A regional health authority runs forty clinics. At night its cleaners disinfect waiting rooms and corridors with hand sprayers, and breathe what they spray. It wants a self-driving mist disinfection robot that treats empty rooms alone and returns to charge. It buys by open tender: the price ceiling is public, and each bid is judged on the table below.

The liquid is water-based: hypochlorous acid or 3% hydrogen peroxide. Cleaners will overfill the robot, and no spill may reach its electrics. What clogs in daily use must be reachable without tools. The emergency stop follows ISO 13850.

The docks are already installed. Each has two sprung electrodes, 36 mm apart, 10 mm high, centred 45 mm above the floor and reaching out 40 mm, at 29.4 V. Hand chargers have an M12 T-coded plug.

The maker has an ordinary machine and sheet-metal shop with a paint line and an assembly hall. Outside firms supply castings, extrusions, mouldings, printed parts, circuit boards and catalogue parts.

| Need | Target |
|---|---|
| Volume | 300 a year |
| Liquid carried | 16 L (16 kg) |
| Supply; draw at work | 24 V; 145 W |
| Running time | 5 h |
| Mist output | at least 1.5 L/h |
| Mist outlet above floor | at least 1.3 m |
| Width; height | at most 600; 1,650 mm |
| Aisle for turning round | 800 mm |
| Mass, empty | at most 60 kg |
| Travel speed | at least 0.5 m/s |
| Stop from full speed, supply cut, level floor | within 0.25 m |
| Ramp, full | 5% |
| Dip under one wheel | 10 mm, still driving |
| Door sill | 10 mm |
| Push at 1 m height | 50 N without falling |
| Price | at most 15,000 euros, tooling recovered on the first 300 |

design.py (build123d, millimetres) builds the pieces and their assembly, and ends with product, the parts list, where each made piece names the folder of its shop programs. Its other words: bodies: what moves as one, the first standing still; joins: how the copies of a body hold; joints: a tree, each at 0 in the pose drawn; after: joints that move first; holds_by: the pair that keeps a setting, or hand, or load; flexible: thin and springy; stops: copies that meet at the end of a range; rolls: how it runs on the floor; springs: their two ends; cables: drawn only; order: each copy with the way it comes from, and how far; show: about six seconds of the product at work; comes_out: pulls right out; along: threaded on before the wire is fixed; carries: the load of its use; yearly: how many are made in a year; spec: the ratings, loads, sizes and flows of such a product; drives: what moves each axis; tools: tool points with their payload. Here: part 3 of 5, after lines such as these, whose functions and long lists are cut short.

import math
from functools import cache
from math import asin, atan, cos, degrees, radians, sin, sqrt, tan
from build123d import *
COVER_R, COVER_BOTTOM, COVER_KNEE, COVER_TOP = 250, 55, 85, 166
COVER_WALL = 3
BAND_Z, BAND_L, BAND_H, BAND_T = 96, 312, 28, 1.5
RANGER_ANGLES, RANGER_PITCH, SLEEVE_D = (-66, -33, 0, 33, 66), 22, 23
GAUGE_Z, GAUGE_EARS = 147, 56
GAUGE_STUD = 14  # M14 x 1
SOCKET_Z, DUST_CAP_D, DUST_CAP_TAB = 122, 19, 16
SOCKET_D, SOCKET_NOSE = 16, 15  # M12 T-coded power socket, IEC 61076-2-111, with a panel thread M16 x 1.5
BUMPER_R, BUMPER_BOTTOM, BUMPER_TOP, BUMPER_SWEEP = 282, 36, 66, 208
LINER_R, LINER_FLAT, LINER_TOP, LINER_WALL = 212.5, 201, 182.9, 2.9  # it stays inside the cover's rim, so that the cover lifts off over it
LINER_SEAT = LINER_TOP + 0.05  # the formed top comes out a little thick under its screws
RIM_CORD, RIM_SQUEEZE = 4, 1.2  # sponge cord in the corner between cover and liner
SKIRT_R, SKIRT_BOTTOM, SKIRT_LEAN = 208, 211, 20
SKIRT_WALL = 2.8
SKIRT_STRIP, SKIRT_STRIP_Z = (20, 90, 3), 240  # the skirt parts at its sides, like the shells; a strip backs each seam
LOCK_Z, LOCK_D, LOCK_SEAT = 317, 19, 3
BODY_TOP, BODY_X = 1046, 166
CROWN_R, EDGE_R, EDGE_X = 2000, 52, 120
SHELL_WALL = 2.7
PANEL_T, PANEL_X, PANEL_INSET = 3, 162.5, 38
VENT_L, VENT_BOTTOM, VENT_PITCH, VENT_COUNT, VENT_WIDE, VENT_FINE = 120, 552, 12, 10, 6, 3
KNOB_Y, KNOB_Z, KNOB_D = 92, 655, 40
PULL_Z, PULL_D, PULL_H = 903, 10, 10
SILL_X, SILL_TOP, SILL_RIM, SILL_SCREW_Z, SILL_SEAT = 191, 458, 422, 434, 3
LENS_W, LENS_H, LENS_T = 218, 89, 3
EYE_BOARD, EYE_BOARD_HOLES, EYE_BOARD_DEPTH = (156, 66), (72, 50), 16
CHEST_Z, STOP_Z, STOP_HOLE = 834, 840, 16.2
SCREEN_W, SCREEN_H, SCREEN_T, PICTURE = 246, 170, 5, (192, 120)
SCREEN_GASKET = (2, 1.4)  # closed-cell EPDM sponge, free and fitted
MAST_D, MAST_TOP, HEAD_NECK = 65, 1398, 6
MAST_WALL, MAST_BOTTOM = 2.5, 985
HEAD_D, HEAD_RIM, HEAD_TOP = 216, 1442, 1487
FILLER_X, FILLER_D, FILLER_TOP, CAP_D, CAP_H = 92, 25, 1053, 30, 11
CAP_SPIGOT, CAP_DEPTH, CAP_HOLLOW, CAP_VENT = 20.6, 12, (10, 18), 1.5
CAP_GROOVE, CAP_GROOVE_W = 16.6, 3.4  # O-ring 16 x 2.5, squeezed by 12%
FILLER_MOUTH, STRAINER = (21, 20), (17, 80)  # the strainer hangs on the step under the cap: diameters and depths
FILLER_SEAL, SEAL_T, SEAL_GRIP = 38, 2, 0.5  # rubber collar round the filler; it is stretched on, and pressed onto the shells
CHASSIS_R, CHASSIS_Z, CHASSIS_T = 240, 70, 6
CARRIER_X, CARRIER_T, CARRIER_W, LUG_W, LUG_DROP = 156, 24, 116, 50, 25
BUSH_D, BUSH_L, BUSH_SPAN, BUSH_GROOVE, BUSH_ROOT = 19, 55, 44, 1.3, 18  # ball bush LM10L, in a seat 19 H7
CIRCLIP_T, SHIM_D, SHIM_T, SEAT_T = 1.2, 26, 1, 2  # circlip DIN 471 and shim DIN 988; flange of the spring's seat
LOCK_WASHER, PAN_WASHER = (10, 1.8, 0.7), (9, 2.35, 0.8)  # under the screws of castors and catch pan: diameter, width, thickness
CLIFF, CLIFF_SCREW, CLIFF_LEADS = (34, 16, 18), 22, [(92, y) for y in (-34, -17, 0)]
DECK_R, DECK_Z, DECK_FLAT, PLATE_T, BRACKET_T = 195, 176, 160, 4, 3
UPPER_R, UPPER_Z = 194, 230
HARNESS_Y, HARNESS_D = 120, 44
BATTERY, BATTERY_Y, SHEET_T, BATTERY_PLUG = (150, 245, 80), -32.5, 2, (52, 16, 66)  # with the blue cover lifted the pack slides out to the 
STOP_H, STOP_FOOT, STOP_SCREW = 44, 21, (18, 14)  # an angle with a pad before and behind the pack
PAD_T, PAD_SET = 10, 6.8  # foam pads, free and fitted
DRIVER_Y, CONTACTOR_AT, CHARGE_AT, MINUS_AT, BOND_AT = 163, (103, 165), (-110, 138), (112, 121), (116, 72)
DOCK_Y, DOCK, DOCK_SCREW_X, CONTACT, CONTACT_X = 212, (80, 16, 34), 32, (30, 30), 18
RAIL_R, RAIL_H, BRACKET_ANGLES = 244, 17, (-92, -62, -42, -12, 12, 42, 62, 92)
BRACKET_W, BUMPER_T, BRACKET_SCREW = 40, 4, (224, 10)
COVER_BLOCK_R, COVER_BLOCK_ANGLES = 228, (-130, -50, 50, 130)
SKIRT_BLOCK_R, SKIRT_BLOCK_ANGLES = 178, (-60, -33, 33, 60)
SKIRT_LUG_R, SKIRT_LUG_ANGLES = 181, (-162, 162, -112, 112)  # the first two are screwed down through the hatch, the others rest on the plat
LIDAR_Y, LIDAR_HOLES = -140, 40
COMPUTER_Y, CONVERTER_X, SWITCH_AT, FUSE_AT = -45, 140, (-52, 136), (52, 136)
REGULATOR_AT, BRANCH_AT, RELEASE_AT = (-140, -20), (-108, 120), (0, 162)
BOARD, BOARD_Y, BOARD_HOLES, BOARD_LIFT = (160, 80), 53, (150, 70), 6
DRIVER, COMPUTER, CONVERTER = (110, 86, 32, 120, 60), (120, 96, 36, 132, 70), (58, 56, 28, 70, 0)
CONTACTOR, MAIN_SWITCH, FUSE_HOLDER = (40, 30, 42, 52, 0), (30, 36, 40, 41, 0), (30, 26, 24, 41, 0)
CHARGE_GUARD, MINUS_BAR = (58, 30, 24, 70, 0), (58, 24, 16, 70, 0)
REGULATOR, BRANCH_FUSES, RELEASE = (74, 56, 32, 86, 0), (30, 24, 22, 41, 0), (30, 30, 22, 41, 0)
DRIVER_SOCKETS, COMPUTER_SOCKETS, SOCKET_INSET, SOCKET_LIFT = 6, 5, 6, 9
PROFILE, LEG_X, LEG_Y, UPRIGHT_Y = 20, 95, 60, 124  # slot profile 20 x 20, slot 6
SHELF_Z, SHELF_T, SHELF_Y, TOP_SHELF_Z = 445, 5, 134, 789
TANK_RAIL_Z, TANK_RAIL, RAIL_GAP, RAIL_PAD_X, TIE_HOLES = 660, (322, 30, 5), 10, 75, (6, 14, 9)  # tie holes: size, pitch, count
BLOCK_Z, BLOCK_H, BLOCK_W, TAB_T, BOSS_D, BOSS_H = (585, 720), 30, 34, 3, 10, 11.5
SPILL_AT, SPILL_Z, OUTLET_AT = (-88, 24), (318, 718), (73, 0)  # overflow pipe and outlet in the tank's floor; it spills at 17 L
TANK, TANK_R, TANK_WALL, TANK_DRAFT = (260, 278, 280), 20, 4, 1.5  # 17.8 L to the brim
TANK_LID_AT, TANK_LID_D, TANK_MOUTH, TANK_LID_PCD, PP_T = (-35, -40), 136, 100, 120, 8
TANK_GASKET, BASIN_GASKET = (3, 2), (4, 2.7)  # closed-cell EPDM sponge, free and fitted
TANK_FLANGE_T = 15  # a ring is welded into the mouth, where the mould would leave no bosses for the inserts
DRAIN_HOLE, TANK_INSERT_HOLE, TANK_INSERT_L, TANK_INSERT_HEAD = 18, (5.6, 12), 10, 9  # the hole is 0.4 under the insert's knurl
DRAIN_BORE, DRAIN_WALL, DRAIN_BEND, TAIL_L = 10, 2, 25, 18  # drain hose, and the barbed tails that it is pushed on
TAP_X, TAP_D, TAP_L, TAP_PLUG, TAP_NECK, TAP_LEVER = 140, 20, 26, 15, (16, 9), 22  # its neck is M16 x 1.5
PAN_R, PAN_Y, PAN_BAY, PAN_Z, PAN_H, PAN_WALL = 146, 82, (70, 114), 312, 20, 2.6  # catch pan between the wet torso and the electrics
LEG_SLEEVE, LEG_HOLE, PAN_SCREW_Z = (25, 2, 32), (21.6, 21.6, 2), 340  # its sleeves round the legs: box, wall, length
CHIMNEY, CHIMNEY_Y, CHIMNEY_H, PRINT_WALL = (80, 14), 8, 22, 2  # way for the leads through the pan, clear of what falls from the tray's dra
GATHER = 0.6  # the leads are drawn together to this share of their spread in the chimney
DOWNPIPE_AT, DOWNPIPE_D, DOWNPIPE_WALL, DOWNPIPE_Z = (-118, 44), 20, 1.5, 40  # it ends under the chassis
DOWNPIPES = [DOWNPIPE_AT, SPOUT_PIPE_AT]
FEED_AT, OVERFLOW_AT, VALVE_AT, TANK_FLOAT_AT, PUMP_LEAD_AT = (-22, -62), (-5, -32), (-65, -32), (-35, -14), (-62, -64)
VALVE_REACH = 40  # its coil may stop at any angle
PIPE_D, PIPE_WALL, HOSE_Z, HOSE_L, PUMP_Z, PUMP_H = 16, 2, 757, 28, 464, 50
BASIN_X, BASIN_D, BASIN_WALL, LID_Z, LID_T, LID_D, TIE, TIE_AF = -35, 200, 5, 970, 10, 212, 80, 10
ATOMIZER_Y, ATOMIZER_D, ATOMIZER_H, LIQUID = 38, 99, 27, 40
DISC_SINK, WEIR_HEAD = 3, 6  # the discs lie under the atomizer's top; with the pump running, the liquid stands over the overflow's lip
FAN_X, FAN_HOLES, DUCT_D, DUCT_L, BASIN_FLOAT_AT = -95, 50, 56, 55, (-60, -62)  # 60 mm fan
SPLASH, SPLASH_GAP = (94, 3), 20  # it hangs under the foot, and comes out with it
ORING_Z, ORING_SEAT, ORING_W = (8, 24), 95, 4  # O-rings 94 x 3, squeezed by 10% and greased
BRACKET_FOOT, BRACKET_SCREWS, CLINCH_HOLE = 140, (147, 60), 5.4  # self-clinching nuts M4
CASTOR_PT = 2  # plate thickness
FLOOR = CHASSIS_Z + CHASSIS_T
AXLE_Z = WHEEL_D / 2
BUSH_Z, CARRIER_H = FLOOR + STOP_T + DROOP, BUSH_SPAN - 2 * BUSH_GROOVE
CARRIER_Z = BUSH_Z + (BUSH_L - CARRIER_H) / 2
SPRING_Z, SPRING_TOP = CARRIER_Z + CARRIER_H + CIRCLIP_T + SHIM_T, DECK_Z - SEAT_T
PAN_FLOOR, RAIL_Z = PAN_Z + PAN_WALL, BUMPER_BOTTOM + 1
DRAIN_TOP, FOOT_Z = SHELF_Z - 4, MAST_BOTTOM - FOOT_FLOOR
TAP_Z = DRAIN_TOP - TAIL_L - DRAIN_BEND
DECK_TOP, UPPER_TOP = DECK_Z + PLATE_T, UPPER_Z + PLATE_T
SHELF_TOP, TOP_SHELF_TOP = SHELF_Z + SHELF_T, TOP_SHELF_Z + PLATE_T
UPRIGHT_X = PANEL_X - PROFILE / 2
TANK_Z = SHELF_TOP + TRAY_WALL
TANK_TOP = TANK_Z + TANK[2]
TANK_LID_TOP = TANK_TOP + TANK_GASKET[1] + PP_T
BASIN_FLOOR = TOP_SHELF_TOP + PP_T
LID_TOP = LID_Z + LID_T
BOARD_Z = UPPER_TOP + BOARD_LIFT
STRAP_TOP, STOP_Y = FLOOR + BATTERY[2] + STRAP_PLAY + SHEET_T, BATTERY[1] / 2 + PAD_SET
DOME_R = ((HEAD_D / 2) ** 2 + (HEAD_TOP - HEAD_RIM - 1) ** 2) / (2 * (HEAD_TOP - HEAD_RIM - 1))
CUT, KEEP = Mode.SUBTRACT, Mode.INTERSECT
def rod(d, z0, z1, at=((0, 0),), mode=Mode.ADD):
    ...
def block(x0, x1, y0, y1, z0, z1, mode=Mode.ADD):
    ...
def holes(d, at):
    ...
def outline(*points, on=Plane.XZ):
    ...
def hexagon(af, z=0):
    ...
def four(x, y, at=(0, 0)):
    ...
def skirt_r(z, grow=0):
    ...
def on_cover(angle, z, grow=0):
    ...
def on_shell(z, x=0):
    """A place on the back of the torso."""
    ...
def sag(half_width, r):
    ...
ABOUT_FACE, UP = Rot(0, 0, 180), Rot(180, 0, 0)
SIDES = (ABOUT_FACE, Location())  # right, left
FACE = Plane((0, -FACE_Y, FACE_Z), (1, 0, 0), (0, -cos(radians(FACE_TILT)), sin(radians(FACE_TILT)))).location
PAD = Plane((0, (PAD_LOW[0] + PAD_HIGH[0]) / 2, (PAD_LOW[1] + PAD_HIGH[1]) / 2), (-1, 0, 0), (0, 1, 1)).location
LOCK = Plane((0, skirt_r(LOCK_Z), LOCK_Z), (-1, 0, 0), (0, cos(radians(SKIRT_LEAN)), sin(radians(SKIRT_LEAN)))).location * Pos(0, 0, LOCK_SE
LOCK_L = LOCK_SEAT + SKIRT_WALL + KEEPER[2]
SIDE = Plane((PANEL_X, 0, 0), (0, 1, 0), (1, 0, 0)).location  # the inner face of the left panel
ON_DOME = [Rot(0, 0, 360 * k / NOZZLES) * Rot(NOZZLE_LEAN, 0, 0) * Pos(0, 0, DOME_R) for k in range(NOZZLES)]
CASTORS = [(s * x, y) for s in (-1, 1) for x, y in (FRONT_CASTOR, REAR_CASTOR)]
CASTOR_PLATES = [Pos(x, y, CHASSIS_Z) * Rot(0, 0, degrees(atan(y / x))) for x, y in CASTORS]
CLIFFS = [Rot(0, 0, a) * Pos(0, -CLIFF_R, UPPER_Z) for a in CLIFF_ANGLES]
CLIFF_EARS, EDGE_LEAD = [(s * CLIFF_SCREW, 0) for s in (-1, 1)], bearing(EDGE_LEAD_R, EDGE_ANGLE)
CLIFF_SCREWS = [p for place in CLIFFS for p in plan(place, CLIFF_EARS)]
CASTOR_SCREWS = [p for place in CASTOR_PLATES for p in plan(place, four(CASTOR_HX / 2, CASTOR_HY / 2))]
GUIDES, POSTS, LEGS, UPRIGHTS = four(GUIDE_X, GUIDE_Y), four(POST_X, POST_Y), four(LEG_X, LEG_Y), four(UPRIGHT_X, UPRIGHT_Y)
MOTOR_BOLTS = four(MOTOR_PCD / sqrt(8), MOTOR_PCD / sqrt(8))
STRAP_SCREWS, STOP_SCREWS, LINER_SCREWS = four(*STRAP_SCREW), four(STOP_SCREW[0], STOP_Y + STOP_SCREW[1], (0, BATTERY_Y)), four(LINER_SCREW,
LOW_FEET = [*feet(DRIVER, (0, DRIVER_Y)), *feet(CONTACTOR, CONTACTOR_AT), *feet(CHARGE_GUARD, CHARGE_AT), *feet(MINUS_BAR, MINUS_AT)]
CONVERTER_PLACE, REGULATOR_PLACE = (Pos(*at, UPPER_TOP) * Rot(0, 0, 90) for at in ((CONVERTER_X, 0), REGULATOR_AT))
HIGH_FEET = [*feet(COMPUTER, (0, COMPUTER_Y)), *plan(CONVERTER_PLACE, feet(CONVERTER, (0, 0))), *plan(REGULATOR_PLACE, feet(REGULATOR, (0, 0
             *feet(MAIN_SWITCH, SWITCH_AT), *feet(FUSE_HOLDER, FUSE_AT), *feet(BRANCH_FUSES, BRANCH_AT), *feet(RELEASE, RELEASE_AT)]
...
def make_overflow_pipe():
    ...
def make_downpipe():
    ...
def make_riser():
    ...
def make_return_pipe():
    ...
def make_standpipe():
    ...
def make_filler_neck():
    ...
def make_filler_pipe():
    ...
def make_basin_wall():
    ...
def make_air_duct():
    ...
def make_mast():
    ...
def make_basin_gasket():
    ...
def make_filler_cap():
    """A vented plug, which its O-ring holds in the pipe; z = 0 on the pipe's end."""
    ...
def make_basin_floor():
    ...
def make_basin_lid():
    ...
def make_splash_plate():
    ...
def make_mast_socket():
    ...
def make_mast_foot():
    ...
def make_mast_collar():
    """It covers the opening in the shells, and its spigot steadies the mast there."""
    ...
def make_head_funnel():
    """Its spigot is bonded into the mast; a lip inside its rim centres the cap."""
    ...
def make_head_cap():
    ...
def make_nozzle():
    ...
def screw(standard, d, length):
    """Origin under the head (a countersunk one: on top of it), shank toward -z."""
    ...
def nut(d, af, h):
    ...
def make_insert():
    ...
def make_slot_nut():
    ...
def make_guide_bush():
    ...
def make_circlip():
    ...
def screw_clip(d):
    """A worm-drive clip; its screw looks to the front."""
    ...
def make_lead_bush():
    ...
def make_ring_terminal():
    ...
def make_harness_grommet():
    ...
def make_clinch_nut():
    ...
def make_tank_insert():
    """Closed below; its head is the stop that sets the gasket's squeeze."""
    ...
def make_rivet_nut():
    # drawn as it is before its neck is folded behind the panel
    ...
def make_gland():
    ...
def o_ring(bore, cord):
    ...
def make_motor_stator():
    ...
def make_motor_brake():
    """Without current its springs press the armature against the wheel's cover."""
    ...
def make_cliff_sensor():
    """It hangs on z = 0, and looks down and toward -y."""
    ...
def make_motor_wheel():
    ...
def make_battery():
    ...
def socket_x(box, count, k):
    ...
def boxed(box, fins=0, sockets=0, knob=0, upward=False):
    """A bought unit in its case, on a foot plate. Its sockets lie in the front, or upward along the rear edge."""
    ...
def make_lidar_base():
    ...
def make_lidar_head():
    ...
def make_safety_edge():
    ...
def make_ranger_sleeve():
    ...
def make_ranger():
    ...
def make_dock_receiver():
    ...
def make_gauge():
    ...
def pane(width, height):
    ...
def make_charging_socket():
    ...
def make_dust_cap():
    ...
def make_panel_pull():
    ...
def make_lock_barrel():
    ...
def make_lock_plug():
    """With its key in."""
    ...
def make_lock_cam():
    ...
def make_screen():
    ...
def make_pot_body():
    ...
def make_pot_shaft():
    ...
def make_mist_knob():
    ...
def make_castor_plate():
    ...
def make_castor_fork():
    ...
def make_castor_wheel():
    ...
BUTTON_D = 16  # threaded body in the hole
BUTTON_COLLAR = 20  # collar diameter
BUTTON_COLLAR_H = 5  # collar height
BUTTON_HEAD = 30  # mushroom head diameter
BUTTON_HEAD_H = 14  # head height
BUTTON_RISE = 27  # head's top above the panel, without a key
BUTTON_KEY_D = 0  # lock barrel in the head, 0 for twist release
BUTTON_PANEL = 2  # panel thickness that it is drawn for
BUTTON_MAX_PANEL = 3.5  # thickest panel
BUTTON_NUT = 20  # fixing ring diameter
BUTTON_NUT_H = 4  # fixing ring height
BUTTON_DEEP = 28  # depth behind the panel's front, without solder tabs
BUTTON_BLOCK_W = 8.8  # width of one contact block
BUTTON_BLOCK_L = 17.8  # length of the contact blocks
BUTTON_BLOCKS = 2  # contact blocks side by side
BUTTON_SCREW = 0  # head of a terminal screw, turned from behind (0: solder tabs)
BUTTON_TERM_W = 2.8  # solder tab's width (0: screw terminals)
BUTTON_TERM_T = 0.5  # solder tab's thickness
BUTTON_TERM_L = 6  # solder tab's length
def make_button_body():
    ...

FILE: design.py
@cache
def make_button_head():
    with BuildPart() as head:
        with Locations((0, 0, BUTTON_RISE - BUTTON_HEAD_H / 2)):
            Cylinder(BUTTON_HEAD / 2, BUTTON_HEAD_H)
        fillet(head.edges().group_by(Axis.Z)[-1], 0.5 * BUTTON_HEAD_H)
        fillet(head.edges().group_by(Axis.Z)[0], 1.5)
        with Locations((0, 0, BUTTON_COLLAR_H - 0.8)):
            Cylinder(0.41 * BUTTON_D, BUTTON_RISE - BUTTON_COLLAR_H - 2, align=(Align.CENTER, Align.CENTER, Align.MIN))
        if BUTTON_KEY_D:
            with Locations((0, 0, BUTTON_RISE - 1)):
                Cylinder(BUTTON_KEY_D / 2, 5, align=(Align.CENTER, Align.CENTER, Align.MIN))
            with Locations((0, 0, BUTTON_RISE + 4)):
                Box(2, 0.55 * BUTTON_KEY_D, 6, mode=Mode.SUBTRACT)  # keyway
        else:
            with BuildSketch(Plane.XY.offset(BUTTON_RISE)):  # arrows that show the way to turn
                for a in (0, 120, 240):
                    SlotArc(CenterArc((0, 0), 0.19 * BUTTON_HEAD, a, 60), 0.035 * BUTTON_HEAD)
                    with Locations(Location((0.19 * BUTTON_HEAD * math.cos(math.radians(a)), 0.19 * BUTTON_HEAD * math.sin(math.radians(a)), 0), (0, 0, a + 30))):
                        RegularPolygon(0.07 * BUTTON_HEAD, 3)
            extrude(amount=-0.7, mode=Mode.SUBTRACT)
    return head.part


@cache
def make_button_nut():
    with BuildPart() as nut:
        with Locations((0, 0, -BUTTON_PANEL - BUTTON_NUT_H / 2)):
            Cylinder(BUTTON_NUT / 2, BUTTON_NUT_H)
            with PolarLocations(BUTTON_NUT / 2, 12):
                Cylinder(0.05 * BUTTON_NUT, BUTTON_NUT_H, mode=Mode.SUBTRACT)
            Cylinder(BUTTON_D / 2, BUTTON_NUT_H, mode=Mode.SUBTRACT)
    return nut.part


@cache
def make_button_contacts():
    top = -BUTTON_MAX_PANEL - BUTTON_NUT_H - 2
    with BuildPart() as contacts:
        with Locations((0, 0, top - 3)):
            Box(BUTTON_COLLAR, BUTTON_COLLAR, 6)  # coupling on the body's end
        fillet(contacts.edges().filter_by(Axis.Z), 2)
        with Locations((0, 0, (top - 6 - BUTTON_DEEP) / 2)):
            with GridLocations(BUTTON_BLOCK_W, 0, BUTTON_BLOCKS, 1):
                Box(BUTTON_BLOCK_W - 0.3, BUTTON_BLOCK_L, BUTTON_DEEP + top - 6)
        if BUTTON_SCREW:
            with GridLocations(BUTTON_BLOCK_W, BUTTON_BLOCK_L, BUTTON_BLOCKS, 2):
                with Locations((0, 0, 8 - BUTTON_DEEP)):
                    Box(4.5, 12, 4.5, mode=Mode.SUBTRACT)  # the wire goes in at the block's end
            with GridLocations(BUTTON_BLOCK_W, BUTTON_BLOCK_L - 10, BUTTON_BLOCKS, 2):
                with Locations((0, 0, -BUTTON_DEEP)):
                    Cylinder(BUTTON_SCREW / 2 + 0.5, 6, mode=Mode.SUBTRACT)
                with Locations((0, 0, 2.2 - BUTTON_DEEP)):
                    Cylinder(BUTTON_SCREW / 2, 2.4)  # terminal screw, sunk
                with Locations((0, 0, 1 - BUTTON_DEEP)):
                    Box(BUTTON_SCREW, 1, 1.6, mode=Mode.SUBTRACT)
        else:
            with Locations((0, 0, -BUTTON_DEEP - BUTTON_TERM_L / 2)):
                with GridLocations(BUTTON_BLOCK_W, BUTTON_BLOCK_L - 1.6 * BUTTON_TERM_W, BUTTON_BLOCKS, 2):
                    Box(BUTTON_TERM_W, BUTTON_TERM_T, BUTTON_TERM_L)
    return contacts.part


# ---------------------------------------------------------------- bought: loudspeaker
SPEAKER_D = 50  # outside diameter
SPEAKER_H = 16  # depth over all
SPEAKER_RIM = 3  # width of the gasket on the rim
SPEAKER_RIM_H = 1  # gasket thickness
SPEAKER_TRAY = 8  # basket depth, rim to floor
SPEAKER_FLOOR = 39  # diameter of the basket's floor
SPEAKER_CUP = 25  # magnet cup diameter
SPEAKER_VENT = 5  # vents in the floor


@cache
def make_speaker_basket():
    a, b, g = SPEAKER_D / 2 - SPEAKER_RIM - 0.8, SPEAKER_FLOOR / 2, -SPEAKER_RIM_H
    with BuildPart() as basket:
        with BuildSketch(Plane.XZ):  # 0.5 mm sheet, pressed to a tray with a flat rim
            with BuildLine():
                Polyline((0, -SPEAKER_TRAY), (b, -SPEAKER_TRAY), (a, g), (SPEAKER_D / 2, g), (SPEAKER_D / 2, g - 0.5), (a + 0.5, g - 0.5), (b + 0.4, -SPEAKER_TRAY - 0.5), (0, -SPEAKER_TRAY - 0.5), close=True)
            make_face()
        revolve(axis=Axis.Z)
        with PolarLocations((SPEAKER_CUP + SPEAKER_FLOOR) / 4, 6):
            Cylinder(SPEAKER_VENT / 2, 100, mode=Mode.SUBTRACT)
        with Locations((0, 0, -SPEAKER_H)):
            Cylinder(SPEAKER_CUP / 2, SPEAKER_H - SPEAKER_TRAY, align=(Align.CENTER, Align.CENTER, Align.MIN))  # the magnet in its cup
        fillet(basket.edges().group_by(Axis.Z)[0], 0.5)
    return basket.part


@cache
def make_speaker_cone():
    a, g, c = SPEAKER_D / 2 - SPEAKER_RIM, -SPEAKER_RIM_H, SPEAKER_CUP * 0.36
    roll, low = 0.07 * SPEAKER_D, -SPEAKER_TRAY + 0.6
    with BuildPart() as cone:
        with BuildSketch(Plane.XZ):  # rim, roll, cone and dome: one curve drawn twice, 0.25 mm apart
            with BuildLine():
                for up in (0, 0.25):
                    Line((a - 0.02, g + up), (a - 0.8, g + up))
                    ThreePointArc((a - 0.8, g + up), (a - 0.8 - roll / 2, g + up + 0.1 * roll), (a - 0.8 - roll, g + up))
                    Line((a - 0.8 - roll, g + up), (c, low + up))
                    ThreePointArc((c, low + up), (c / 2, low + up + 0.19 * c), (0, low + up + 0.25 * c))
                Line((a - 0.02, g), (a - 0.02, g + 0.25))
                Line((0, low + 0.25 * c), (0, low + 0.25 * c + 0.25))
            make_face()
        revolve(axis=Axis.Z)
    return cone.part


@cache
def make_speaker_gasket():
    with BuildPart() as gasket:
        Cylinder(SPEAKER_D / 2, SPEAKER_RIM_H, align=(Align.CENTER, Align.CENTER, Align.MAX))
        Cylinder(SPEAKER_D / 2 - SPEAKER_RIM, SPEAKER_RIM_H, align=(Align.CENTER, Align.CENTER, Align.MAX), mode=Mode.SUBTRACT)
    return gasket.part


@cache
def make_speaker_terminals():
    wide = (SPEAKER_FLOOR - SPEAKER_CUP) / 2 - 0.6
    with BuildPart() as terminals:
        with Locations((0, -(SPEAKER_FLOOR + SPEAKER_CUP) / 4, -SPEAKER_TRAY - 0.5)):
            Box(SPEAKER_CUP * 0.38, wide, 0.6, align=(Align.CENTER, Align.CENTER, Align.MAX))
        with Locations((-SPEAKER_CUP * 0.1, -(SPEAKER_FLOOR + SPEAKER_CUP) / 4, -SPEAKER_TRAY - 1.1), (SPEAKER_CUP * 0.1, -(SPEAKER_FLOOR + SPEAKER_CUP) / 4, -SPEAKER_TRAY - 1.1)):
            Cylinder(min(wide, SPEAKER_CUP * 0.2) * 0.4, 0.2, align=(Align.CENTER, Align.CENTER, Align.MAX))  # solder
    return terminals.part


# ---------------------------------------------------------------- bought: mist unit
@cache
def make_pump():
    with BuildPart() as pump:
        rod(40, 0, PUMP_H)
        rod(PIPE_D, 0, RISER_Z - PUMP_Z - 4)
        rod(8, 4, RISER_Z - PUMP_Z, mode=CUT)
        with Locations((0, 0, 6)), PolarLocations(11, 6):  # intake slots
            Box(22, 4, 6, mode=CUT)
    return pump.part


@cache
def float_switch(length, apart):
    with BuildPart() as switch:
        rod(8, -length, 16)
        extrude(hexagon(14), -4)
        for rise in (0, apart):
            rod(22, 4 + rise - length, 22 + rise - length)
    return switch.part


@cache
def make_atomizer():
    with BuildPart() as head:
        rod(ATOMIZER_D, 0, ATOMIZER_H)
        fillet(head.edges().group_by(Axis.Z)[-1], 2)
        rod(20, ATOMIZER_H - DISC_SINK, ATOMIZER_H, four(20, 20), CUT)  # ceramic discs
        rod(6, ATOMIZER_H, ATOMIZER_H + 25)  # level probe
        rod(PIPE_D, -22, 0)
    return head.part


@cache
def make_drain_valve():
    low = HOSE_Z + 2 - TOP_SHELF_TOP
    with BuildPart() as valve:
        rod(12, 0, PP_T - 0.5)
        rod(24, low + 13, 0)
        rod(PIPE_D, low, low + 13)
        block(-VALVE_REACH, -8, -10, 10, low + 14, -1)  # coil
        rod(8, low, PP_T, mode=CUT)
    return valve.part


@cache
def make_tank_outlet():
    """z = 0 under the tank; it ends flush with the floor inside."""
    end = DRAIN_TOP - TANK_Z - TAIL_L
    with BuildPart() as outlet:
        rod(DRAIN_HOLE - 0.1, 0, TANK_WALL)
        rod(26, -3, 0)
        rod(DRAIN_BORE + 4, end + TAIL_L, 0)
        rod(DRAIN_BORE, end, 0)  # barbed
        rod(DRAIN_BORE - 2, end, TANK_WALL, mode=CUT)
    return outlet.part


@cache
def make_drain_hose():
    """It falls from the outlet, then runs level to the tap."""
    with BuildPart() as hose:
        with BuildLine() as way:
            FilletPolyline((*OUTLET_AT, DRAIN_TOP), (*OUTLET_AT, TAP_Z), (TAP_X - TAP_L / 2 - TAP_NECK[1], 0, TAP_Z), radius=DRAIN_BEND)
        with BuildSketch(Plane.XY.offset(DRAIN_TOP)), Locations(OUTLET_AT):
            Circle(DRAIN_BORE / 2 + DRAIN_WALL)
            Circle(DRAIN_BORE / 2, mode=CUT)
        sweep(path=way.wire())
    return hose.part


@cache
def make_tap_body():
    """Along x, about its plug; the neck and its tail point inward."""
    seat, (neck, reach), tail, bore = TAP_L / 2, TAP_NECK, DRAIN_BORE / 2, DRAIN_BORE / 2 - 1
    inner, outer = -seat - reach - TAIL_L, seat + TAIL_L
    with BuildPart() as body:
        revolve(outline((inner, bore), (inner, tail), (-seat - reach, tail), (-seat - reach, neck / 2), (-seat, neck / 2), (-seat, TAP_D / 2), (seat, TAP_D / 2), (seat, tail), (outer, tail), (outer, bore)), Axis.X)
        rod(TAP_PLUG + 3, bore + 1, 12)
        rod(TAP_PLUG + 0.06, -5, 12, mode=CUT)
    return body.part


@cache
def make_tap_plug():
    """Shut: its bore and its lever lie across the hose."""
    with BuildPart() as plug:
        rod(TAP_PLUG, -4.97, 14)
        Cylinder(DRAIN_BORE / 2 - 1, TAP_D, rotation=(90, 0, 0), mode=CUT)
        with BuildSketch(Plane.XY.offset(12.2)), Locations((0, -TAP_LEVER / 2)):
            SlotCenterToCenter(TAP_LEVER, 6, rotation=90)
        extrude(amount=7)
    return plug.part


@cache
def make_drain_cap():
    """z = 0 on the end of the tap's tail."""
    with BuildPart() as cap:
        rod(DRAIN_BORE + 3, -12, 1.5)
        fillet(cap.edges().group_by(Axis.Z)[-1], 1.5)
        rod(DRAIN_BORE - 0.4, -12, 0, mode=CUT)
    return cap.part


@cache
def make_strainer():
    # it hangs by its rim, on z = 0, and a bar across it is the grip; its mesh is not drawn
    d, depth = STRAINER
    with BuildPart() as basket:
        rod(d, -depth, 0)
        rod(FILLER_MOUTH[0] - 0.4, 0, 1.5)
        rod(d - 2, 1 - depth, 1.5, mode=CUT)
        for turn in (0, 90):
            with Locations((0, 0, -depth / 2)):
                Box(d, 6, depth - 12, rotation=(0, 0, turn), mode=CUT)
        block(-d / 2, d / 2, -0.6, 0.6, 0, 7)
    return basket.part


@cache
def make_fan_frame():
    with BuildPart() as frame:
        with BuildSketch():
            RectangleRounded(60, 60, 4)
            Circle(28.5, mode=CUT)
            holes(4.3, four(FAN_HOLES / 2, FAN_HOLES / 2))
        extrude(amount=25)
        block(-29, 29, -1.5, 1.5, 0, 3)
        block(-1.5, 1.5, -29, 29, 0, 3)
        rod(26, 0, 3)
        rod(20, 3, 18)
    return frame.part


@cache
def make_fan_rotor():
    with BuildPart() as rotor:
        for k in range(7):
            with Locations(Rot(0, 0, 360 * k / 7) * Pos(19, 0, 13) * Rot(40, 0, 0)):
                Box(15, 1, 18)
        rod(26, 3.3, 22)
        rod(20.2, 3, 18.2, mode=CUT)
    return rotor.part


@cache
def make_fan_guard():
    with BuildPart() as guard:
        with BuildSketch():
            RectangleRounded(60, 60, 4)
            with GridLocations(0, 7, 1, 6):
                Rectangle(40, 5, mode=CUT)
            holes(4.3, four(FAN_HOLES / 2, FAN_HOLES / 2))
        extrude(amount=4)
    return guard.part


@cache
def make_air_filter():
    # a frame that is pushed over the guard, and pulled off for washing; its mat is not drawn
    with BuildPart() as frame:
        for grow, height, mode in ((3, 11, Mode.ADD), (-0.06, 9, CUT)):
            with BuildSketch():
                RectangleRounded(60 + grow, 60 + grow, 4 + grow / 2)
            extrude(amount=height, mode=mode)
        with Locations((0, 0, 10)), GridLocations(0, 7, 1, 7):
            Box(50, 5, 2, mode=CUT)
    return frame.part


# ---------------------------------------------------------------- places
def lay(points, z, turn=Location()):
    return [Pos(x, y, z) * turn for x, y in points]


def on(place, points, z=0, turn=Location()):
    return [place * p for p in lay(points, z, turn)]


HUBS = [side * Plane((CARRIER_X, 0, AXLE_Z), (0, 1, 0), (1, 0, 0)).location for side in SIDES]
SWIVELS = lay(CASTORS, CHASSIS_Z, Rot(0, 0, -90))
BUMPER = Rot(0, 0, 270 - BUMPER_SWEEP / 2)
CONTACTS = [Plane((s * CONTACT_X, DOCK_Y + DOCK[1] / 2, CHASSIS_Z - DOCK[2] + CONTACT[1] / 2), (-1, 0, 0), (0, 1, 0)).location for s in (-1, 1)]
RANGERS = [*[on_cover(a, BAND_Z, BAND_T if abs(a) < 45 else 0) for a in RANGER_ANGLES], ABOUT_FACE * on_shell(CHEST_Z)]
GAUGE, CHARGER, STOP = on_cover(180, GAUGE_Z), on_cover(180, SOCKET_Z), on_shell(STOP_Z)
PANELS = [side * SIDE for side in SIDES]
KNOB = SIDE * Pos(KNOB_Y, KNOB_Z)
SPEAKER_Z = VENT_BOTTOM + VENT_PITCH * (VENT_COUNT - 1) / 2
SPEAKERS = [panel * Pos(0, SPEAKER_Z) for panel in PANELS]
CORNERS = [Pos(0, 0, z) * turn for turn in (ABOUT_FACE, UP, Location(), Rot(0, 180, 0)) for z in BLOCK_Z]  # front four, rear four
TANK_AT = Pos(0, 0, TANK_Z + TANK[2] / 2)
TANK_BOLTS = [(TANK_LID_AT[0] + x, TANK_LID_AT[1] + y) for x, y in TANK_SCREWS]
HOSES, FILLER_JOINT, CLIP_Z = [*lay(PORTS, HOSE_Z), Pos(*FEED_AT, RISER_Z - 2)], Pos(FILLER_X, 0, HOSE_Z), (-12, 7)
RAILS = [side * Plane((0, UPRIGHT_Y + PROFILE / 2, TANK_RAIL_Z), (-1, 0, 0), (0, 1, 0)).location for side in SIDES]  # front, rear
PAD_SINK = (PAD_T - PAD_SET) / 2  # pads are drawn free, and as far into each face as they give
TANK_PADS = [*lay(CLAMPS, TANK_TOP - PAD_SINK), *[p for rail in RAILS for p in on(rail, RAIL_PADS, RAIL_GAP - PAD_SET - PAD_SINK, Rot(0, 0, 90))]]
RECEIVERS, CAP = [place for place, _ in BEACONS], Pos(FILLER_X, 0, FILLER_TOP)
TAP, ON_SLEEVES = Pos(TAP_X, 0, TAP_Z), [Pos(x, y, PAN_FLOOR) * SIDES[y > 0] for x, y in SLEEVES]
PAN_SCREWS = [p * Plane((0, LEG_SLEEVE[0] / 2, PAN_SCREW_Z - PAN_FLOOR), (-1, 0, 0), (0, 1, 0)).location for p in ON_SLEEVES]
TAP_SEAT = TAP * Pos(-TAP_L / 2, 0) * Rot(0, -90, 0)
DRAIN_ENDS = [Pos(*OUTLET_AT, DRAIN_TOP) * UP, TAP_SEAT * Pos(0, 0, TAP_NECK[1])]
PACK_STOPS = [Pos(0, BATTERY_Y) * side * Pos(0, STOP_Y, FLOOR) * Rot(0, 0, 90) for side in SIDES]  # front, rear
STRIP_R = skirt_r(SKIRT_STRIP_Z, -SKIRT_WALL)
STRIPS = [side * Plane((STRIP_R - sag(SKIRT_STRIP[0] / 2, STRIP_R) - 0.05, 0, SKIRT_STRIP_Z), (0, -1, 0), (-cos(radians(SKIRT_LEAN)), 0, -sin(radians(SKIRT_LEAN)))).location for side in SIDES]
SCREEN = PAD * Pos(0, 0, SCREEN_GASKET[1])
ON_CROWN = Pos(FILLER_X, 0, BODY_TOP - sag(FILLER_X, CROWN_R) - SEAL_GRIP) * Rot(0, degrees(asin(FILLER_X / CROWN_R)), 0)
DOME = Pos(0, 0, HEAD_TOP - DOME_R)
LIDAR, FAN = Pos(0, LIDAR_Y, UPPER_Z), Pos(FAN_X, 0, LID_TOP)

# Plugs of the control board: place on the board, number of pins
PLUGS = {"supply": (-58, 0, 2), "coil": (-36, 31, 2), "driver": (12, 31, 3), "rangers": (29, 31, 4), "bumper": (-64, 31, 2), "computer": (72, 19, 3), "charge": (-51, 31, 3), "release": (-71, 20, 2),
         "floor left": (70, -6, 4), "floor right": (70, -14, 4), "floor rear": (70, 2, 4),
         "fan": (-56, -31, 2), "valve": (-45, -31, 2), "pump": (-34, -31, 2), "atomizer": (-20, -30, 2), "tank float": (-5, -31, 3), "stop": (-8, 32, 4), "dock": (43, 31, 4),
         "basin float": (17, -31, 3), "eyes": (29, -31, 2), "chest": (42, -31, 4), "knob": (57, -31, 3)}

if __name__ == "__main__":
    assembly = Compound(children=[
        Pos(0, 0, CHASSIS_Z) * make_chassis_plate(),  # Chassis plate-1
        *[p * make_castor_plate() for p in CASTOR_PLATES],  # Castor plate
        *[p * make_castor_fork() for p in SWIVELS],  # Castor fork
        *[p * make_castor_wheel() for p in SWIVELS],  # Castor wheel
        *[p * tube(*LOCK_WASHER) for p in lay(CASTOR_SCREWS, CHASSIS_Z - CASTOR_PT, UP)],  # Castor washer
        *[p * screw("ISO4762", 6, 8) for p in lay(CASTOR_SCREWS, CHASSIS_Z - CASTOR_PT - LOCK_WASHER[2], UP)],  # Castor screw
        *[p * make_wheel_carrier() for p in HUBS],  # Wheel carrier
        *[p * make_motor_stator() for p in HUBS],  # Hub motor stator
        *[p * make_motor_brake() for p in HUBS],  # Hub motor brake
        *[p * make_motor_wheel() for p in HUBS],  # Hub motor wheel
        *[p * screw("ISO4762", 6, 35) for hub in HUBS for p in on(hub, MOTOR_BOLTS, -CARRIER_T, UP)],  # Motor bolt
        *[p * make_guide_bush() for p in lay(GUIDES, BUSH_Z)],  # Guide bush
        *[Pos(x, y, z) * make_circlip() for x, y in GUIDES for z in (CARRIER_Z - CIRCLIP_T, CARRIER_Z + CARRIER_H)],  # Bush circlip
        *[p * tube(SHIM_D, (SHIM_D - BUSH_D - 0.1) / 2, SHIM_T) for p in lay(GUIDES, SPRING_Z - SHIM_T)],  # Spring shim
        *[p * make_guide_post() for p in lay(GUIDES, FLOOR)],  # Guide post
        *[p * make_stop_washer() for p in lay(GUIDES, FLOOR)],  # Stop washer
        *[p * make_spring() for p in lay(GUIDES, SPRING_Z)],  # Spring
        *[p * make_spring_seat() for p in lay(GUIDES, DECK_Z, UP)],  # Spring seat
        *[p * screw("ISO4762", 5, 16) for p in lay(GUIDES, CHASSIS_Z, UP)],  # Guide foot screw
        *[p * screw("ISO7380", 5, 12) for p in lay(GUIDES, DECK_TOP)],  # Guide head screw
        *[p * make_deck_post() for p in lay(POSTS, FLOOR)],  # Deck post
        *[p * screw("ISO4762", 6, 16) for p in lay(POSTS, CHASSIS_Z, UP)],  # Deck post screw
        Pos(0, BATTERY_Y, FLOOR) * make_battery(),  # Battery-1
        *[p * make_battery_stop() for p in PACK_STOPS],  # Battery stop
        *[p * Plane((PAD_SINK, 0, STOP_H / 2 + 4), (0, 1, 0), (-1, 0, 0)).location * make_battery_pad() for p in PACK_STOPS],  # Battery pad
        *[p * screw("ISO4762", 5, 8) for p in lay(STOP_SCREWS, FLOOR + BRACKET_T)],  # Stop screw
        Pos(0, 0, STRAP_TOP) * UP * make_battery_strap(),  # Battery strap-1
        *[p * screw("ISO4762", 5, 8) for p in lay(STRAP_SCREWS, FLOOR + SHEET_T)],  # Strap screw
        Pos(0, DRIVER_Y, FLOOR) * boxed(DRIVER, 9, DRIVER_SOCKETS, upward=True),  # Motor driver-1
        Pos(*CONTACTOR_AT, FLOOR) * boxed(CONTACTOR),  # Contactor-1
        Pos(*CHARGE_AT, FLOOR) * boxed(CHARGE_GUARD),  # Charge guard-1
        Pos(*MINUS_AT, FLOOR) * boxed(MINUS_BAR),  # Minus bar-1
        *[p * screw("ISO7380", 4, 6) for p in lay(LOW_FEET, FLOOR + 2)],  # Chassis unit screw
        Pos(*BOND_AT, FLOOR) * ABOUT_FACE * make_ring_terminal(),  # Ring terminal-1
        Pos(*BOND_AT, FLOOR + 0.8) * screw("ISO7380", 4, 6),  # Bonding screw-1
        Pos(0, DOCK_Y, CHASSIS_Z) * make_dock_block(),  # Dock block-1
        *[p * make_dock_contact() for p in CONTACTS],  # Dock contact
        *[p * screw("ISO7380", 4, 12) for c in CONTACTS for p in on(c, CONTACT_HOLES, SHEET_T)],  # Contact screw
        *[p * screw("ISO7380", 4, 16) for p in lay(DOCK_SCREWS, FLOOR)],  # Dock screw
        *[p * make_lead_bush() for p in [*lay([*DOCK_LEADS, EDGE_LEAD], FLOOR), *lay(CLIFF_LEADS, UPPER_TOP)]],  # Lead grommet
        Pos(0, 0, DECK_Z) * make_deck(),  # Deck-1
        *[Pos(0, HARNESS_Y, z) * make_harness_grommet() for z in (DECK_TOP, UPPER_TOP)],  # Harness grommet
        *[p * make_slot_post() for p in lay(POSTS, DECK_TOP)],  # Slot post
        Location() * make_base_cover(),  # Base cover-1
        *[Rot(0, 0, a) * make_cover_block() for a in COVER_BLOCK_ANGLES],  # Cover block
        *[p * make_insert() for p in lay(COVER_SCREWS, FLOOR, UP)],  # Cover insert
        *[p * screw("ISO7380", 4, 12) for p in lay(COVER_SCREWS, CHASSIS_Z, UP)],  # Cover screw
        Location() * make_front_band(),  # Front band-1
        Location() * make_rear_band(),  # Rear band-1
        *[p * make_ranger_sleeve() for p in RANGERS],  # Ranger sleeve
        *[p * make_ranger() for p in RANGERS],  # Ranger
        GAUGE * make_gauge(),  # Battery gauge-1
        GAUGE * Pos(0, 0, 3) * pane(42, 16),  # Gauge display-1
        *[p * screw("TAPPING", 2.9, 9.5) for p in on(GAUGE, GAUGE_SCREWS, 3)],  # Gauge screw
        GAUGE * Pos(0, 0, -COVER_WALL - 0.32) * UP * nut(GAUGE_STUD, 17, 4),  # Gauge nut-1
        *[p * make_dock_receiver() for p in RECEIVERS],  # Dock receiver
        CHARGER * make_charging_socket(),  # Charging socket-1
        CHARGER * Pos(0, 0, -COVER_WALL - 0.4) * UP * nut(SOCKET_D, 19, 2.8),  # Socket nut-1
        CHARGER * make_dust_cap(),  # Socket dust cap-1
        BUMPER * Pos(0, 0, RAIL_Z) * make_bumper_rail(),  # Bumper rail-1
        BUMPER * make_safety_edge(),  # Safety edge-1
        *[Rot(0, 0, a - 90) * Pos(BRACKET_SCREW[0], 0, CHASSIS_Z) * UP * make_bumper_bracket() for a in BRACKET_ANGLES],  # Bumper bracket
        *[p * screw("ISO7380", 4, 10) for p in lay(BUMPER_SCREWS, CHASSIS_Z - BUMPER_T, UP)],  # Bumper screw
        Location() * make_slot_liner(),  # Slot liner-1
        *[p * screw("ISO7380", 4, 8) for p in lay(LINER_SCREWS, LINER_SEAT)],  # Liner screw
        Pos(0, 0, COVER_TOP + RIM_CORD / 2 - RIM_SQUEEZE) * o_ring(2 * LINER_R - RIM_SQUEEZE, RIM_CORD),  # Rim seal-1
        Pos(0, 0, UPPER_Z) * make_upper_plate(),  # Upper plate-1
        *[p * screw("ISO4762", 6, 12) for p in lay(POSTS, UPPER_TOP)],  # Slot post screw
        LIDAR * make_lidar_base(),  # Lidar base-1
        LIDAR * make_lidar_head(),  # Lidar head-1
        *[p * screw("ISO7045", 3, 8) for p in lay(LIDAR_SCREWS, UPPER_TOP)],  # Lidar screw
        *[p * make_cliff_sensor() for p in CLIFFS],  # Cliff sensor
        *[p * screw("ISO7045", 3, 5) for p in lay(CLIFF_SCREWS, UPPER_Z - 2, UP)],  # Cliff sensor screw
        Pos(0, COMPUTER_Y, UPPER_TOP) * boxed(COMPUTER, 10, COMPUTER_SOCKETS),  # Computer-1
        CONVERTER_PLACE * boxed(CONVERTER, 5),  # Converter-1
        REGULATOR_PLACE * boxed(REGULATOR, 7),  # Regulator-1
        Pos(*BRANCH_AT, UPPER_TOP) * boxed(BRANCH_FUSES),  # Branch fuse block-1
        Pos(*SWITCH_AT, UPPER_TOP) * boxed(MAIN_SWITCH, knob=20),  # Main switch-1
        Pos(*FUSE_AT, UPPER_TOP) * boxed(FUSE_HOLDER),  # Fuse holder-1
        Pos(*RELEASE_AT, UPPER_TOP) * boxed(RELEASE, knob=16),  # Brake release switch-1
        *[p * screw("ISO7380", 4, 6) for p in lay(HIGH_FEET, UPPER_TOP + 2)],  # Upper unit screw

        *[p * tube(4.2, 0.6, BOARD_Z - UPPER_Z) for p in lay(BOARD_SCREWS, UPPER_Z)],  # Board standoff
        Pos(0, BOARD_Y, BOARD_Z) * make_control_board(),  # Control board-1
        *[p * screw("ISO7045", 3, 8) for p in lay(BOARD_SCREWS, BOARD_Z + 1.6)],  # Board screw
        *[p * make_leg() for p in lay(LEGS, UPPER_TOP)],  # Leg
        *[p * screw("ISO4762", 5, 16) for p in lay(LEGS, UPPER_Z, UP)],  # Leg foot screw
        *[p * Pos(0, 0, SLOT[1][1] - PROFILE / 2 - LEG_SLEEVE[1]) * make_slot_nut() for p in PAN_SCREWS],  # Pan nut
        Pos(0, 0, PAN_Z) * make_catch_pan(),  # Catch pan-1
        *[p * make_pan_sleeve() for p in ON_SLEEVES],  # Pan sleeve
        Pos(0, CHIMNEY_Y, PAN_FLOOR) * make_pan_chimney(),  # Pan chimney-1
        Location() * make_pan_sump(),  # Pan sump-1
        Location() * make_pan_spout(),  # Pan spout-1
        *[p * tube(*PAN_WASHER) for p in PAN_SCREWS],  # Pan washer
        *[p * Pos(0, 0, PAN_WASHER[2]) * screw("ISO7380", 4, 8) for p in PAN_SCREWS],  # Pan screw
        *[p * make_downpipe() for p in lay(DOWNPIPES, DOWNPIPE_Z)],  # Downpipe
        ABOUT_FACE * make_front_skirt(),  # Front skirt-1
        Location() * make_rear_skirt(),  # Rear skirt-1
        *[p * make_skirt_strip() for p in STRIPS],  # Skirt strip
        *[Rot(0, 0, a) * make_skirt_lug() for a in SKIRT_LUG_ANGLES],  # Skirt lug
        *[p * screw("ISO7380", 4, 8) for p in lay(LUG_SCREWS, UPPER_TOP + TAB_T)],  # Lug screw
        *[Rot(0, 0, a) * make_skirt_block() for a in SKIRT_BLOCK_ANGLES],  # Skirt block
        *[p * make_insert() for p in lay(SKIRT_SCREWS, UPPER_TOP, UP)],  # Skirt insert
        *[p * screw("ISO7380", 4, 10) for p in lay(SKIRT_SCREWS, UPPER_Z, UP)],  # Skirt screw
        Location() * make_hatch(),  # Hatch-1
        LOCK * make_lock_keeper(),  # Lock keeper-1
        LOCK * make_lock_barrel(),  # Lock barrel-1
        LOCK * make_lock_plug(),  # Lock plug-1
        LOCK * Pos(0, 0, -LOCK_SEAT) * UP * nut(LOCK_D, 22, 2.5),  # Lock nut-1
        LOCK * Pos(0, 0, -LOCK_L) * make_lock_cam(),  # Lock cam-1
        LOCK * Pos(0, 0, -LOCK_L - 2) * UP * screw("ISO7380", 4, 6),  # Cam screw-1
        *[side * make_waist_trim() for side in SIDES],  # Waist trim
        Pos(0, 0, SHELF_Z) * make_tank_shelf(),  # Tank shelf-1
        *[p * screw("ISO10642", 5, 16) for p in lay(LEGS, SHELF_TOP)],  # Leg head screw
        Pos(TAP_X - TAP_L / 2, 0, SHELF_Z) * UP * make_tap_bracket(),  # Tap bracket-1
        *[p * screw("ISO7380", 4, 8) for p in lay(TAP_SCREWS, SHELF_Z - BRACKET_T, UP)],  # Tap bracket screw
        *[Pos(x, y, SHELF_TOP) * SIDES[x > 0] * make_upright() for x, y in UPRIGHTS],  # Upright
        *[p * screw("ISO4762", 5, 16) for p in lay(UPRIGHTS, SHELF_Z, UP)],  # Upright foot screw
        *[p * make_slot_nut() for panel in PANELS for p in on(panel, PANEL_SCREWS[:4], SLOT[1][1] - PROFILE / 2)],  # Slot nut
        Pos(0, 0, SHELF_TOP) * make_drip_tray(),  # Drip tray-1
        TANK_AT * make_tank(),  # Tank-1
        Pos(*TANK_LID_AT, TANK_TOP - TANK_FLANGE_T) * make_tank_flange(),  # Tank flange-1
        Pos(*SPILL_AT, SPILL_Z[0]) * make_overflow_pipe(),  # Overflow pipe-1
        Pos(*OUTLET_AT, TANK_Z) * make_tank_outlet(),  # Tank outlet-1
        Location() * make_drain_hose(),  # Drain hose-1
        *[p * Pos(0, 0, 6) * tube(DRAIN_BORE + 2 * DRAIN_WALL + 0.6, 0.7, 5) for p in DRAIN_ENDS],  # Drain clip
        TAP * make_tap_body(),  # Drain tap body-1
        TAP * make_tap_plug(),  # Drain tap plug-1
        TAP_SEAT * Pos(0, 0, BRACKET_T) * nut(TAP_NECK[0], 22, 5),  # Tap nut-1
        TAP_SEAT * Pos(0, 0, -TAP_L - TAIL_L) * UP * make_drain_cap(),  # Drain cap-1
        Pos(FILLER_X, 0, FILLER_Z) * make_filler_neck(),  # Filler neck-1
        FILLER_JOINT * Pos(0, 0, -HOSE_L / 2) * tube(FILLER_D + 4, 2, HOSE_L),  # Filler hose-1
        FILLER_JOINT * Pos(0, 0, CLIP_Z[0]) * tube(FILLER_D + 4.6, 0.7, 5),  # Filler clip-1
        FILLER_JOINT * Pos(0, 0, CLIP_Z[1]) * Rot(0, 0, 90) * screw_clip(FILLER_D + 4.6),  # Filler worm clip-1
        FILLER_JOINT * Pos(0, 0, 2) * make_filler_pipe(),  # Filler pipe-1
        ON_CROWN * make_filler_seal(),  # Filler seal-1
        CAP * Pos(0, 0, -FILLER_MOUTH[1]) * make_strainer(),  # Filler strainer-1
        CAP * make_filler_cap(),  # Filler cap-1
        CAP * Pos(0, 0, -CAP_DEPTH / 2) * o_ring(CAP_GROOVE, 2.5),  # Cap O-ring-1
        *[p * make_tank_insert() for p in lay(TANK_BOLTS, TANK_TOP)],  # Tank insert
        Pos(*TANK_LID_AT, TANK_TOP) * make_tank_gasket(),  # Tank gasket-1
        Pos(*TANK_LID_AT, TANK_LID_TOP - PP_T) * make_tank_lid(),  # Tank lid-1
        *[p * screw("ISO4762", 4, 16) for p in lay(TANK_BOLTS, TANK_LID_TOP)],  # Tank lid screw
        Pos(*PUMP_LEAD_AT, TANK_LID_TOP) * make_gland(),  # Pump lead gland-1
        *[p * make_slot_nut() for rail in RAILS for p in on(rail, RAIL_SCREWS, SLOT[1][1] - PROFILE / 2)],  # Rail nut
        *[p * tube(8, 1.85, RAIL_GAP) for rail in RAILS for p in on(rail, RAIL_SCREWS)],  # Rail spacer
        *[rail * Pos(0, 0, RAIL_GAP) * make_tank_rail() for rail in RAILS],  # Tank rail
        *[p * screw("ISO4762", 4, 20) for rail in RAILS for p in on(rail, RAIL_SCREWS, RAIL_GAP + TANK_RAIL[2])],  # Rail screw
        Pos(*FEED_AT, RISER_Z) * make_riser(),  # Riser-1
        Pos(*FEED_AT, PUMP_Z) * make_pump(),  # Pump-1
        *[p * make_return_pipe() for p in lay(PORTS[1:], RETURN_Z)],  # Return pipe
        Pos(*TANK_FLOAT_AT, TANK_LID_TOP - PP_T) * float_switch(250, 205),  # Tank float switch-1
        Pos(*BASIN_FLOAT_AT, LID_Z) * float_switch(130, 26),  # Basin float switch-1
        *[p * nut(8, 12, 4) for p in (Pos(*TANK_FLOAT_AT, TANK_LID_TOP), Pos(*BASIN_FLOAT_AT, LID_TOP))],  # Float nut
        *[p * Pos(0, 0, -HOSE_L / 2) * tube(PIPE_D + 4, 2, HOSE_L) for p in HOSES],  # Hose
        *[p * Pos(0, 0, z) * tube(PIPE_D + 4.6, 0.7, 5) for z, joints in zip(CLIP_Z, (HOSES, HOSES[3:])) for p in joints],  # Hose clip
        *[p * Pos(0, 0, CLIP_Z[1]) * screw_clip(PIPE_D + 4.6) for p in HOSES[:3]],  # Worm clip
        Pos(0, 0, TOP_SHELF_Z) * make_basin_shelf(),  # Basin shelf-1
        *[p * screw("ISO4762", 5, 16) for p in lay(UPRIGHTS, TOP_SHELF_TOP)],  # Upright head screw
        *[p * make_tank_clamp() for p in lay(CLAMPS, TOP_SHELF_Z - CLAMP_H, Rot(0, 0, 90))],  # Tank clamp
        *[p * make_clamp_pad() for p in TANK_PADS],  # Clamp pad
        *[p * screw("ISO7380", 4, 8) for p in lay(CLAMP_SCREWS, TOP_SHELF_Z - BRACKET_T, UP)],  # Clamp screw
        *[panel * Rot(0, 180, 0) * make_panel_bracket() for panel in PANELS],  # Panel bracket
        *[p * screw("ISO7380", 4, 8) for p in lay(four(*BRACKET_SCREWS), TOP_SHELF_TOP + BRACKET_T)],  # Bracket screw
        *[p * make_clinch_nut() for panel in PANELS for p in on(panel, PANEL_SCREWS[4:], -BRACKET_T, UP)],  # Bracket nut
        *[p * make_tie_post() for p in lay(TIES, TOP_SHELF_TOP)],  # Tie post
        *[p * screw("ISO4762", 5, 12) for p in lay(TIES, TOP_SHELF_Z, UP)],  # Tie foot screw
        Pos(BASIN_X, 0, TOP_SHELF_TOP) * make_basin_floor(),  # Basin floor-1
        Pos(BASIN_X, 0, BASIN_FLOOR) * make_basin_wall(),  # Basin wall-1
        *[p * make_standpipe() for p in lay(PORTS[:2], HOSE_Z + 2)],  # Standpipe
        Pos(*VALVE_AT, TOP_SHELF_TOP) * make_drain_valve(),  # Drain valve-1
        Pos(BASIN_X, ATOMIZER_Y, BASIN_FLOOR) * make_atomizer(),  # Atomizer-1
        Pos(BASIN_X, ATOMIZER_Y, TOP_SHELF_TOP) * UP * nut(PIPE_D, 22, 6),  # Atomizer nut-1
        Pos(BASIN_X, 0, LID_Z + 1 - BASIN_GASKET[0]) * make_basin_gasket(),  # Basin gasket-1
        Pos(BASIN_X, 0, LID_Z) * make_basin_lid(),  # Basin lid-1
        *[p * screw("ISO4762", 5, 20) for p in lay(TIES, LID_TOP)],  # Basin lid screw
        Pos(FAN_X, 0, LID_TOP - DUCT_L) * make_air_duct(),  # Air duct-1
        Pos(0, 0, LID_TOP) * make_mast_socket(),  # Mast socket-1
        FAN * make_fan_frame(),  # Blower frame-1
        FAN * make_fan_rotor(),  # Blower rotor-1
        FAN * Pos(0, 0, 25) * make_fan_guard(),  # Blower guard-1
        *[p * screw("ISO4762", 4, 40) for p in lay(FAN_SCREWS, LID_TOP + 29)],  # Blower screw
        FAN * Pos(0, 0, 25) * make_air_filter(),  # Air filter-1
        ABOUT_FACE * make_front_shell(),  # Front shell-1
        Location() * make_rear_shell(),  # Rear shell-1
        Location() * make_seam_strip(),  # Seam strip-1
        *[p * make_shell_block() for p in CORNERS],  # Shell block
        *[p * Pos(PANEL_X - PROFILE, UPRIGHT_Y) * Rot(0, 90, 0) * make_insert() for p in CORNERS],  # Shell insert
        *[p * Pos(UPRIGHT_X + SLOT[4][1], UPRIGHT_Y) * Rot(0, 90, 0) * screw("ISO4762", 4, 20) for p in CORNERS],  # Shell screw
        FACE * make_face_surround(),  # Face surround-1
        FACE * Pos(0, 0, -LENS_T) * make_face_lens(),  # Face lens-1
        *[p * make_eye() for p in on(FACE, EYES, -LENS_T)],  # Eye
        FACE * Pos(0, 0, -EYE_BOARD_DEPTH - 1.6) * make_eye_board(),  # Eye board-1
        *[p * screw("TAPPING", 2.9, 9.5) for p in on(FACE, EYE_BOSSES, -EYE_BOARD_DEPTH - 1.6, UP)],  # Eye board screw
        SCREEN * Pos(0, 0, -SCREEN_GASKET[0]) * make_screen_gasket(),  # Screen gasket-1
        SCREEN * make_screen(),  # Touchscreen-1
        SCREEN * Pos(0, 0, SCREEN_T) * pane(*PICTURE),  # Screen glass-1
        *[p * screw("ISO7045", 3, 8) for p in on(PAD, SCREEN_SCREWS, -SHELL_WALL, UP)],  # Screen screw
        STOP * make_button_body(),  # Stop button body-1
        STOP * make_button_head(),  # Stop button head-1
        STOP * Pos(0, 0, BUTTON_PANEL - SHELL_WALL - 0.14) * make_button_nut(),  # Stop button nut-1
        STOP * make_button_contacts(),  # Stop button contacts-1
        PANELS[0] * make_right_panel(),  # Right panel-1
        PANELS[1] * make_left_panel(),  # Left panel-1
        SIDE * Pos(0, PULL_Z, PANEL_T) * make_panel_pull(),  # Panel pull-1
        SIDE * Pos(0, PULL_Z) * UP * screw("ISO7380", 4, 8),  # Pull screw-1
        *[p * screw("ISO7380", 4, 8) for panel in PANELS for p in on(panel, PANEL_SCREWS, PANEL_T)],  # Panel screw
        *[panel * Pos(0, 0, PANEL_T) * make_sill() for panel in PANELS],  # Sill
        *[panel * Pos(0, SILL_SCREW_Z, PANEL_T + SILL_SEAT) * screw("ISO7380", 4, 16) for panel in PANELS],  # Sill screw
        *[panel * Pos(0, SILL_SCREW_Z, PANEL_T) * make_rivet_nut() for panel in PANELS],  # Sill nut
        *[p * make_speaker_gasket() for p in SPEAKERS],  # Speaker gasket
        *[p * make_speaker_cone() for p in SPEAKERS],  # Speaker cone
        *[p * make_speaker_basket() for p in SPEAKERS],  # Speaker basket
        *[p * make_speaker_terminals() for p in SPEAKERS],  # Speaker terminals
        KNOB * make_pot_body(),  # Mist potentiometer-1
        KNOB * make_pot_shaft(),  # Potentiometer shaft-1
        KNOB * Pos(0, 0, PANEL_T) * nut(9.5, 12, 2),  # Potentiometer nut-1
        KNOB * make_mist_knob(),  # Mist knob-1
        Pos(0, 0, MAST_BOTTOM) * make_mast(),  # Mast-1
        Pos(0, 0, FOOT_Z) * make_mast_foot(),  # Mast foot-1
        *[Pos(0, 0, FOOT_Z + z) * o_ring(ORING_SEAT - 0.3, 3) for z in ORING_Z],  # Mast O-ring
        *[p * tube(8, 1.85, SPLASH_GAP) for p in lay(SPLASH_SCREWS, FOOT_Z - SPLASH_GAP)],  # Splash spacer
        Pos(0, 0, FOOT_Z - SPLASH_GAP - SPLASH[1]) * make_splash_plate(),  # Splash plate-1
        *[p * screw("ISO7380", 4, 35) for p in lay(SPLASH_SCREWS, FOOT_Z - SPLASH_GAP - SPLASH[1], UP)],  # Splash screw
        Location() * make_mast_collar(),  # Mast collar-1
        Pos(0, 0, MAST_TOP) * make_head_funnel(),  # Head funnel-1
        DOME * make_head_cap(),  # Head cap-1
        *[DOME * p * make_nozzle() for p in ON_DOME],  # Nozzle
    ])


# ---------------------------------------------------------------- product
def made(name, material, finish):
    return {name: {"folder": name.lower().replace(" ", "_"), "material": material, "finish": finish}}


def bought(name, what, material, finish, grams, *threads):
    return {name: {"bought": what, "material": material, "finish": finish, "grams": grams, **({"threads": list(threads)} if threads else {})}}


def standard(what, *names, finish=None):
    return {name: {"bought": what, **({"finish": finish} if finish else {})} for name in names}


def thread(male, d, pitch, z0, z1, at=(0, 0)):
    return {"male": male, "d": d, "pitch": pitch, "from": [*at, z0], "to": [*at, z1]}


def each(name, last, first=1):
    return [f"{name}-{k}" for k in range(first, last + 1)]


def spot(place, *point):
    return [round(v, 3) for v in (place * Pos(*point or (0, 0, 0))).position]


def out(place, sense=1):
    return [round(sense * v, 5) for v in Plane(place).z_dir]


def put(copies, way=None, travel=30, **more):
    return {"put": [copies] if isinstance(copies, str) else copies, **({"from": list(way), "travel": travel} if way else {}), **more}


def group(name, *steps):
    return {"group": name, "steps": list(steps)}


def moulded_on(cover, k, way):
    # the block is moulded round its insert, not put on it
    return group(f"{cover} block {k}", put(f"{cover} insert-{k}"), put(f"{cover} block-{k}", way))


def pairs(copies, others, how):
    return [[c, others if isinstance(others, str) else others[k], how] for k, c in enumerate(copies)]


def cable(d, *points, finish="black rubber", end=()):
    """A run through the given corners, each rounded at about four and a half diameters; end: further stations, on a moving body."""
    p = [Vector(*q) for q in points]
    stations = [(p[0], p[1] - p[0])]
    for a, b, c in zip(p, p[1:], p[2:]):
        u, v = (b - a).normalized(), (c - b).normalized()
        reach = min(max(4.5 * d * tan(radians(u.get_angle(v)) / 2), 8), (b - a).length * (0.9 if a == p[0] else 0.48), (c - b).length * (0.9 if c == p[-1] else 0.48))
        stations += [(b - u * reach, u), (b + v * reach, v)]
    stations.append((p[-1], p[-1] - p[-2]))
    return {"d": d, "finish": finish, "through": [*[["chassis", [round(x, 1) for x in q], [round(x, 3) for x in t.normalized()]] for q, t in stations], *end]}


def plug(name, z):
    """Leaves a plug of the control board, straight up to z."""
    x, y, _ = PLUGS[name]
    return (x, BOARD_Y + y, BOARD_Z + 1.6), (x, BOARD_Y + y, z)


def climb(x, z):
    """Up through the catch pan's chimney, down into a drip loop over the pan, and up the back of the tank to z."""
    lane = GATHER * x
    return (lane, CHIMNEY_Y, PAN_Z - 4), (lane, CHIMNEY_Y, 430), (lane, 42, 430), (lane, 66, 384), (x, CLIMB_Y, 428), (x, CLIMB_Y, z)


def to_body(name, z):
    return *plug(name, 272), *climb(PLUGS[name][0], z)


def pack_lead(x, y):
    """Leaves a plug of the battery, straight back to y."""
    _, depth, z = BATTERY_PLUG
    return (x, BATTERY_Y + BATTERY[1] / 2 + depth, FLOOR + z), (x, y, FLOOR + z)


def rise(x, y, top, z):
    """Leaves a terminal in a unit's top, straight up to z."""
    return (x, y, top), (x, y, z)


def minus_way(k, z):
    """Leaves one of the minus bar's six ways."""
    return rise(MINUS_AT[0] + 10 * (k - 2.5), MINUS_AT[1], MINUS_TOP, z)


def harness(x, y, start, end):
    """Through both grommets of the harness."""
    return (x, y, start), (x, y, end)


def driver_lead(k, z):
    """Leaves a socket of the motor driver, straight up to z."""
    return rise(socket_x(DRIVER, DRIVER_SOCKETS, k), DRIVER_Y + DRIVER[1] / 2 - SOCKET_INSET, FLOOR + DRIVER[2] - 5, z)


def computer_lead(k, z, aside=0):
    """Leaves a socket of the computer, straight for the length of its plug, and rises to z."""
    x, y, low = socket_x(COMPUTER, COMPUTER_SOCKETS, k) + aside, COMPUTER_Y - COMPUTER[1] / 2, UPPER_TOP + SOCKET_LIFT
    return (x, y + 5, low), (x, y - PLUG_ROOM, low), (x, y - PLUG_ROOM, z)


def release_lead(x, y, z):
    """Leaves the front of the brake release switch, and drops through the harness grommets to z."""
    return (x, RELEASE_AT[1] - RELEASE[1] / 2, UPPER_TOP + 15), *harness(x, y, UPPER_TOP + 15, z)
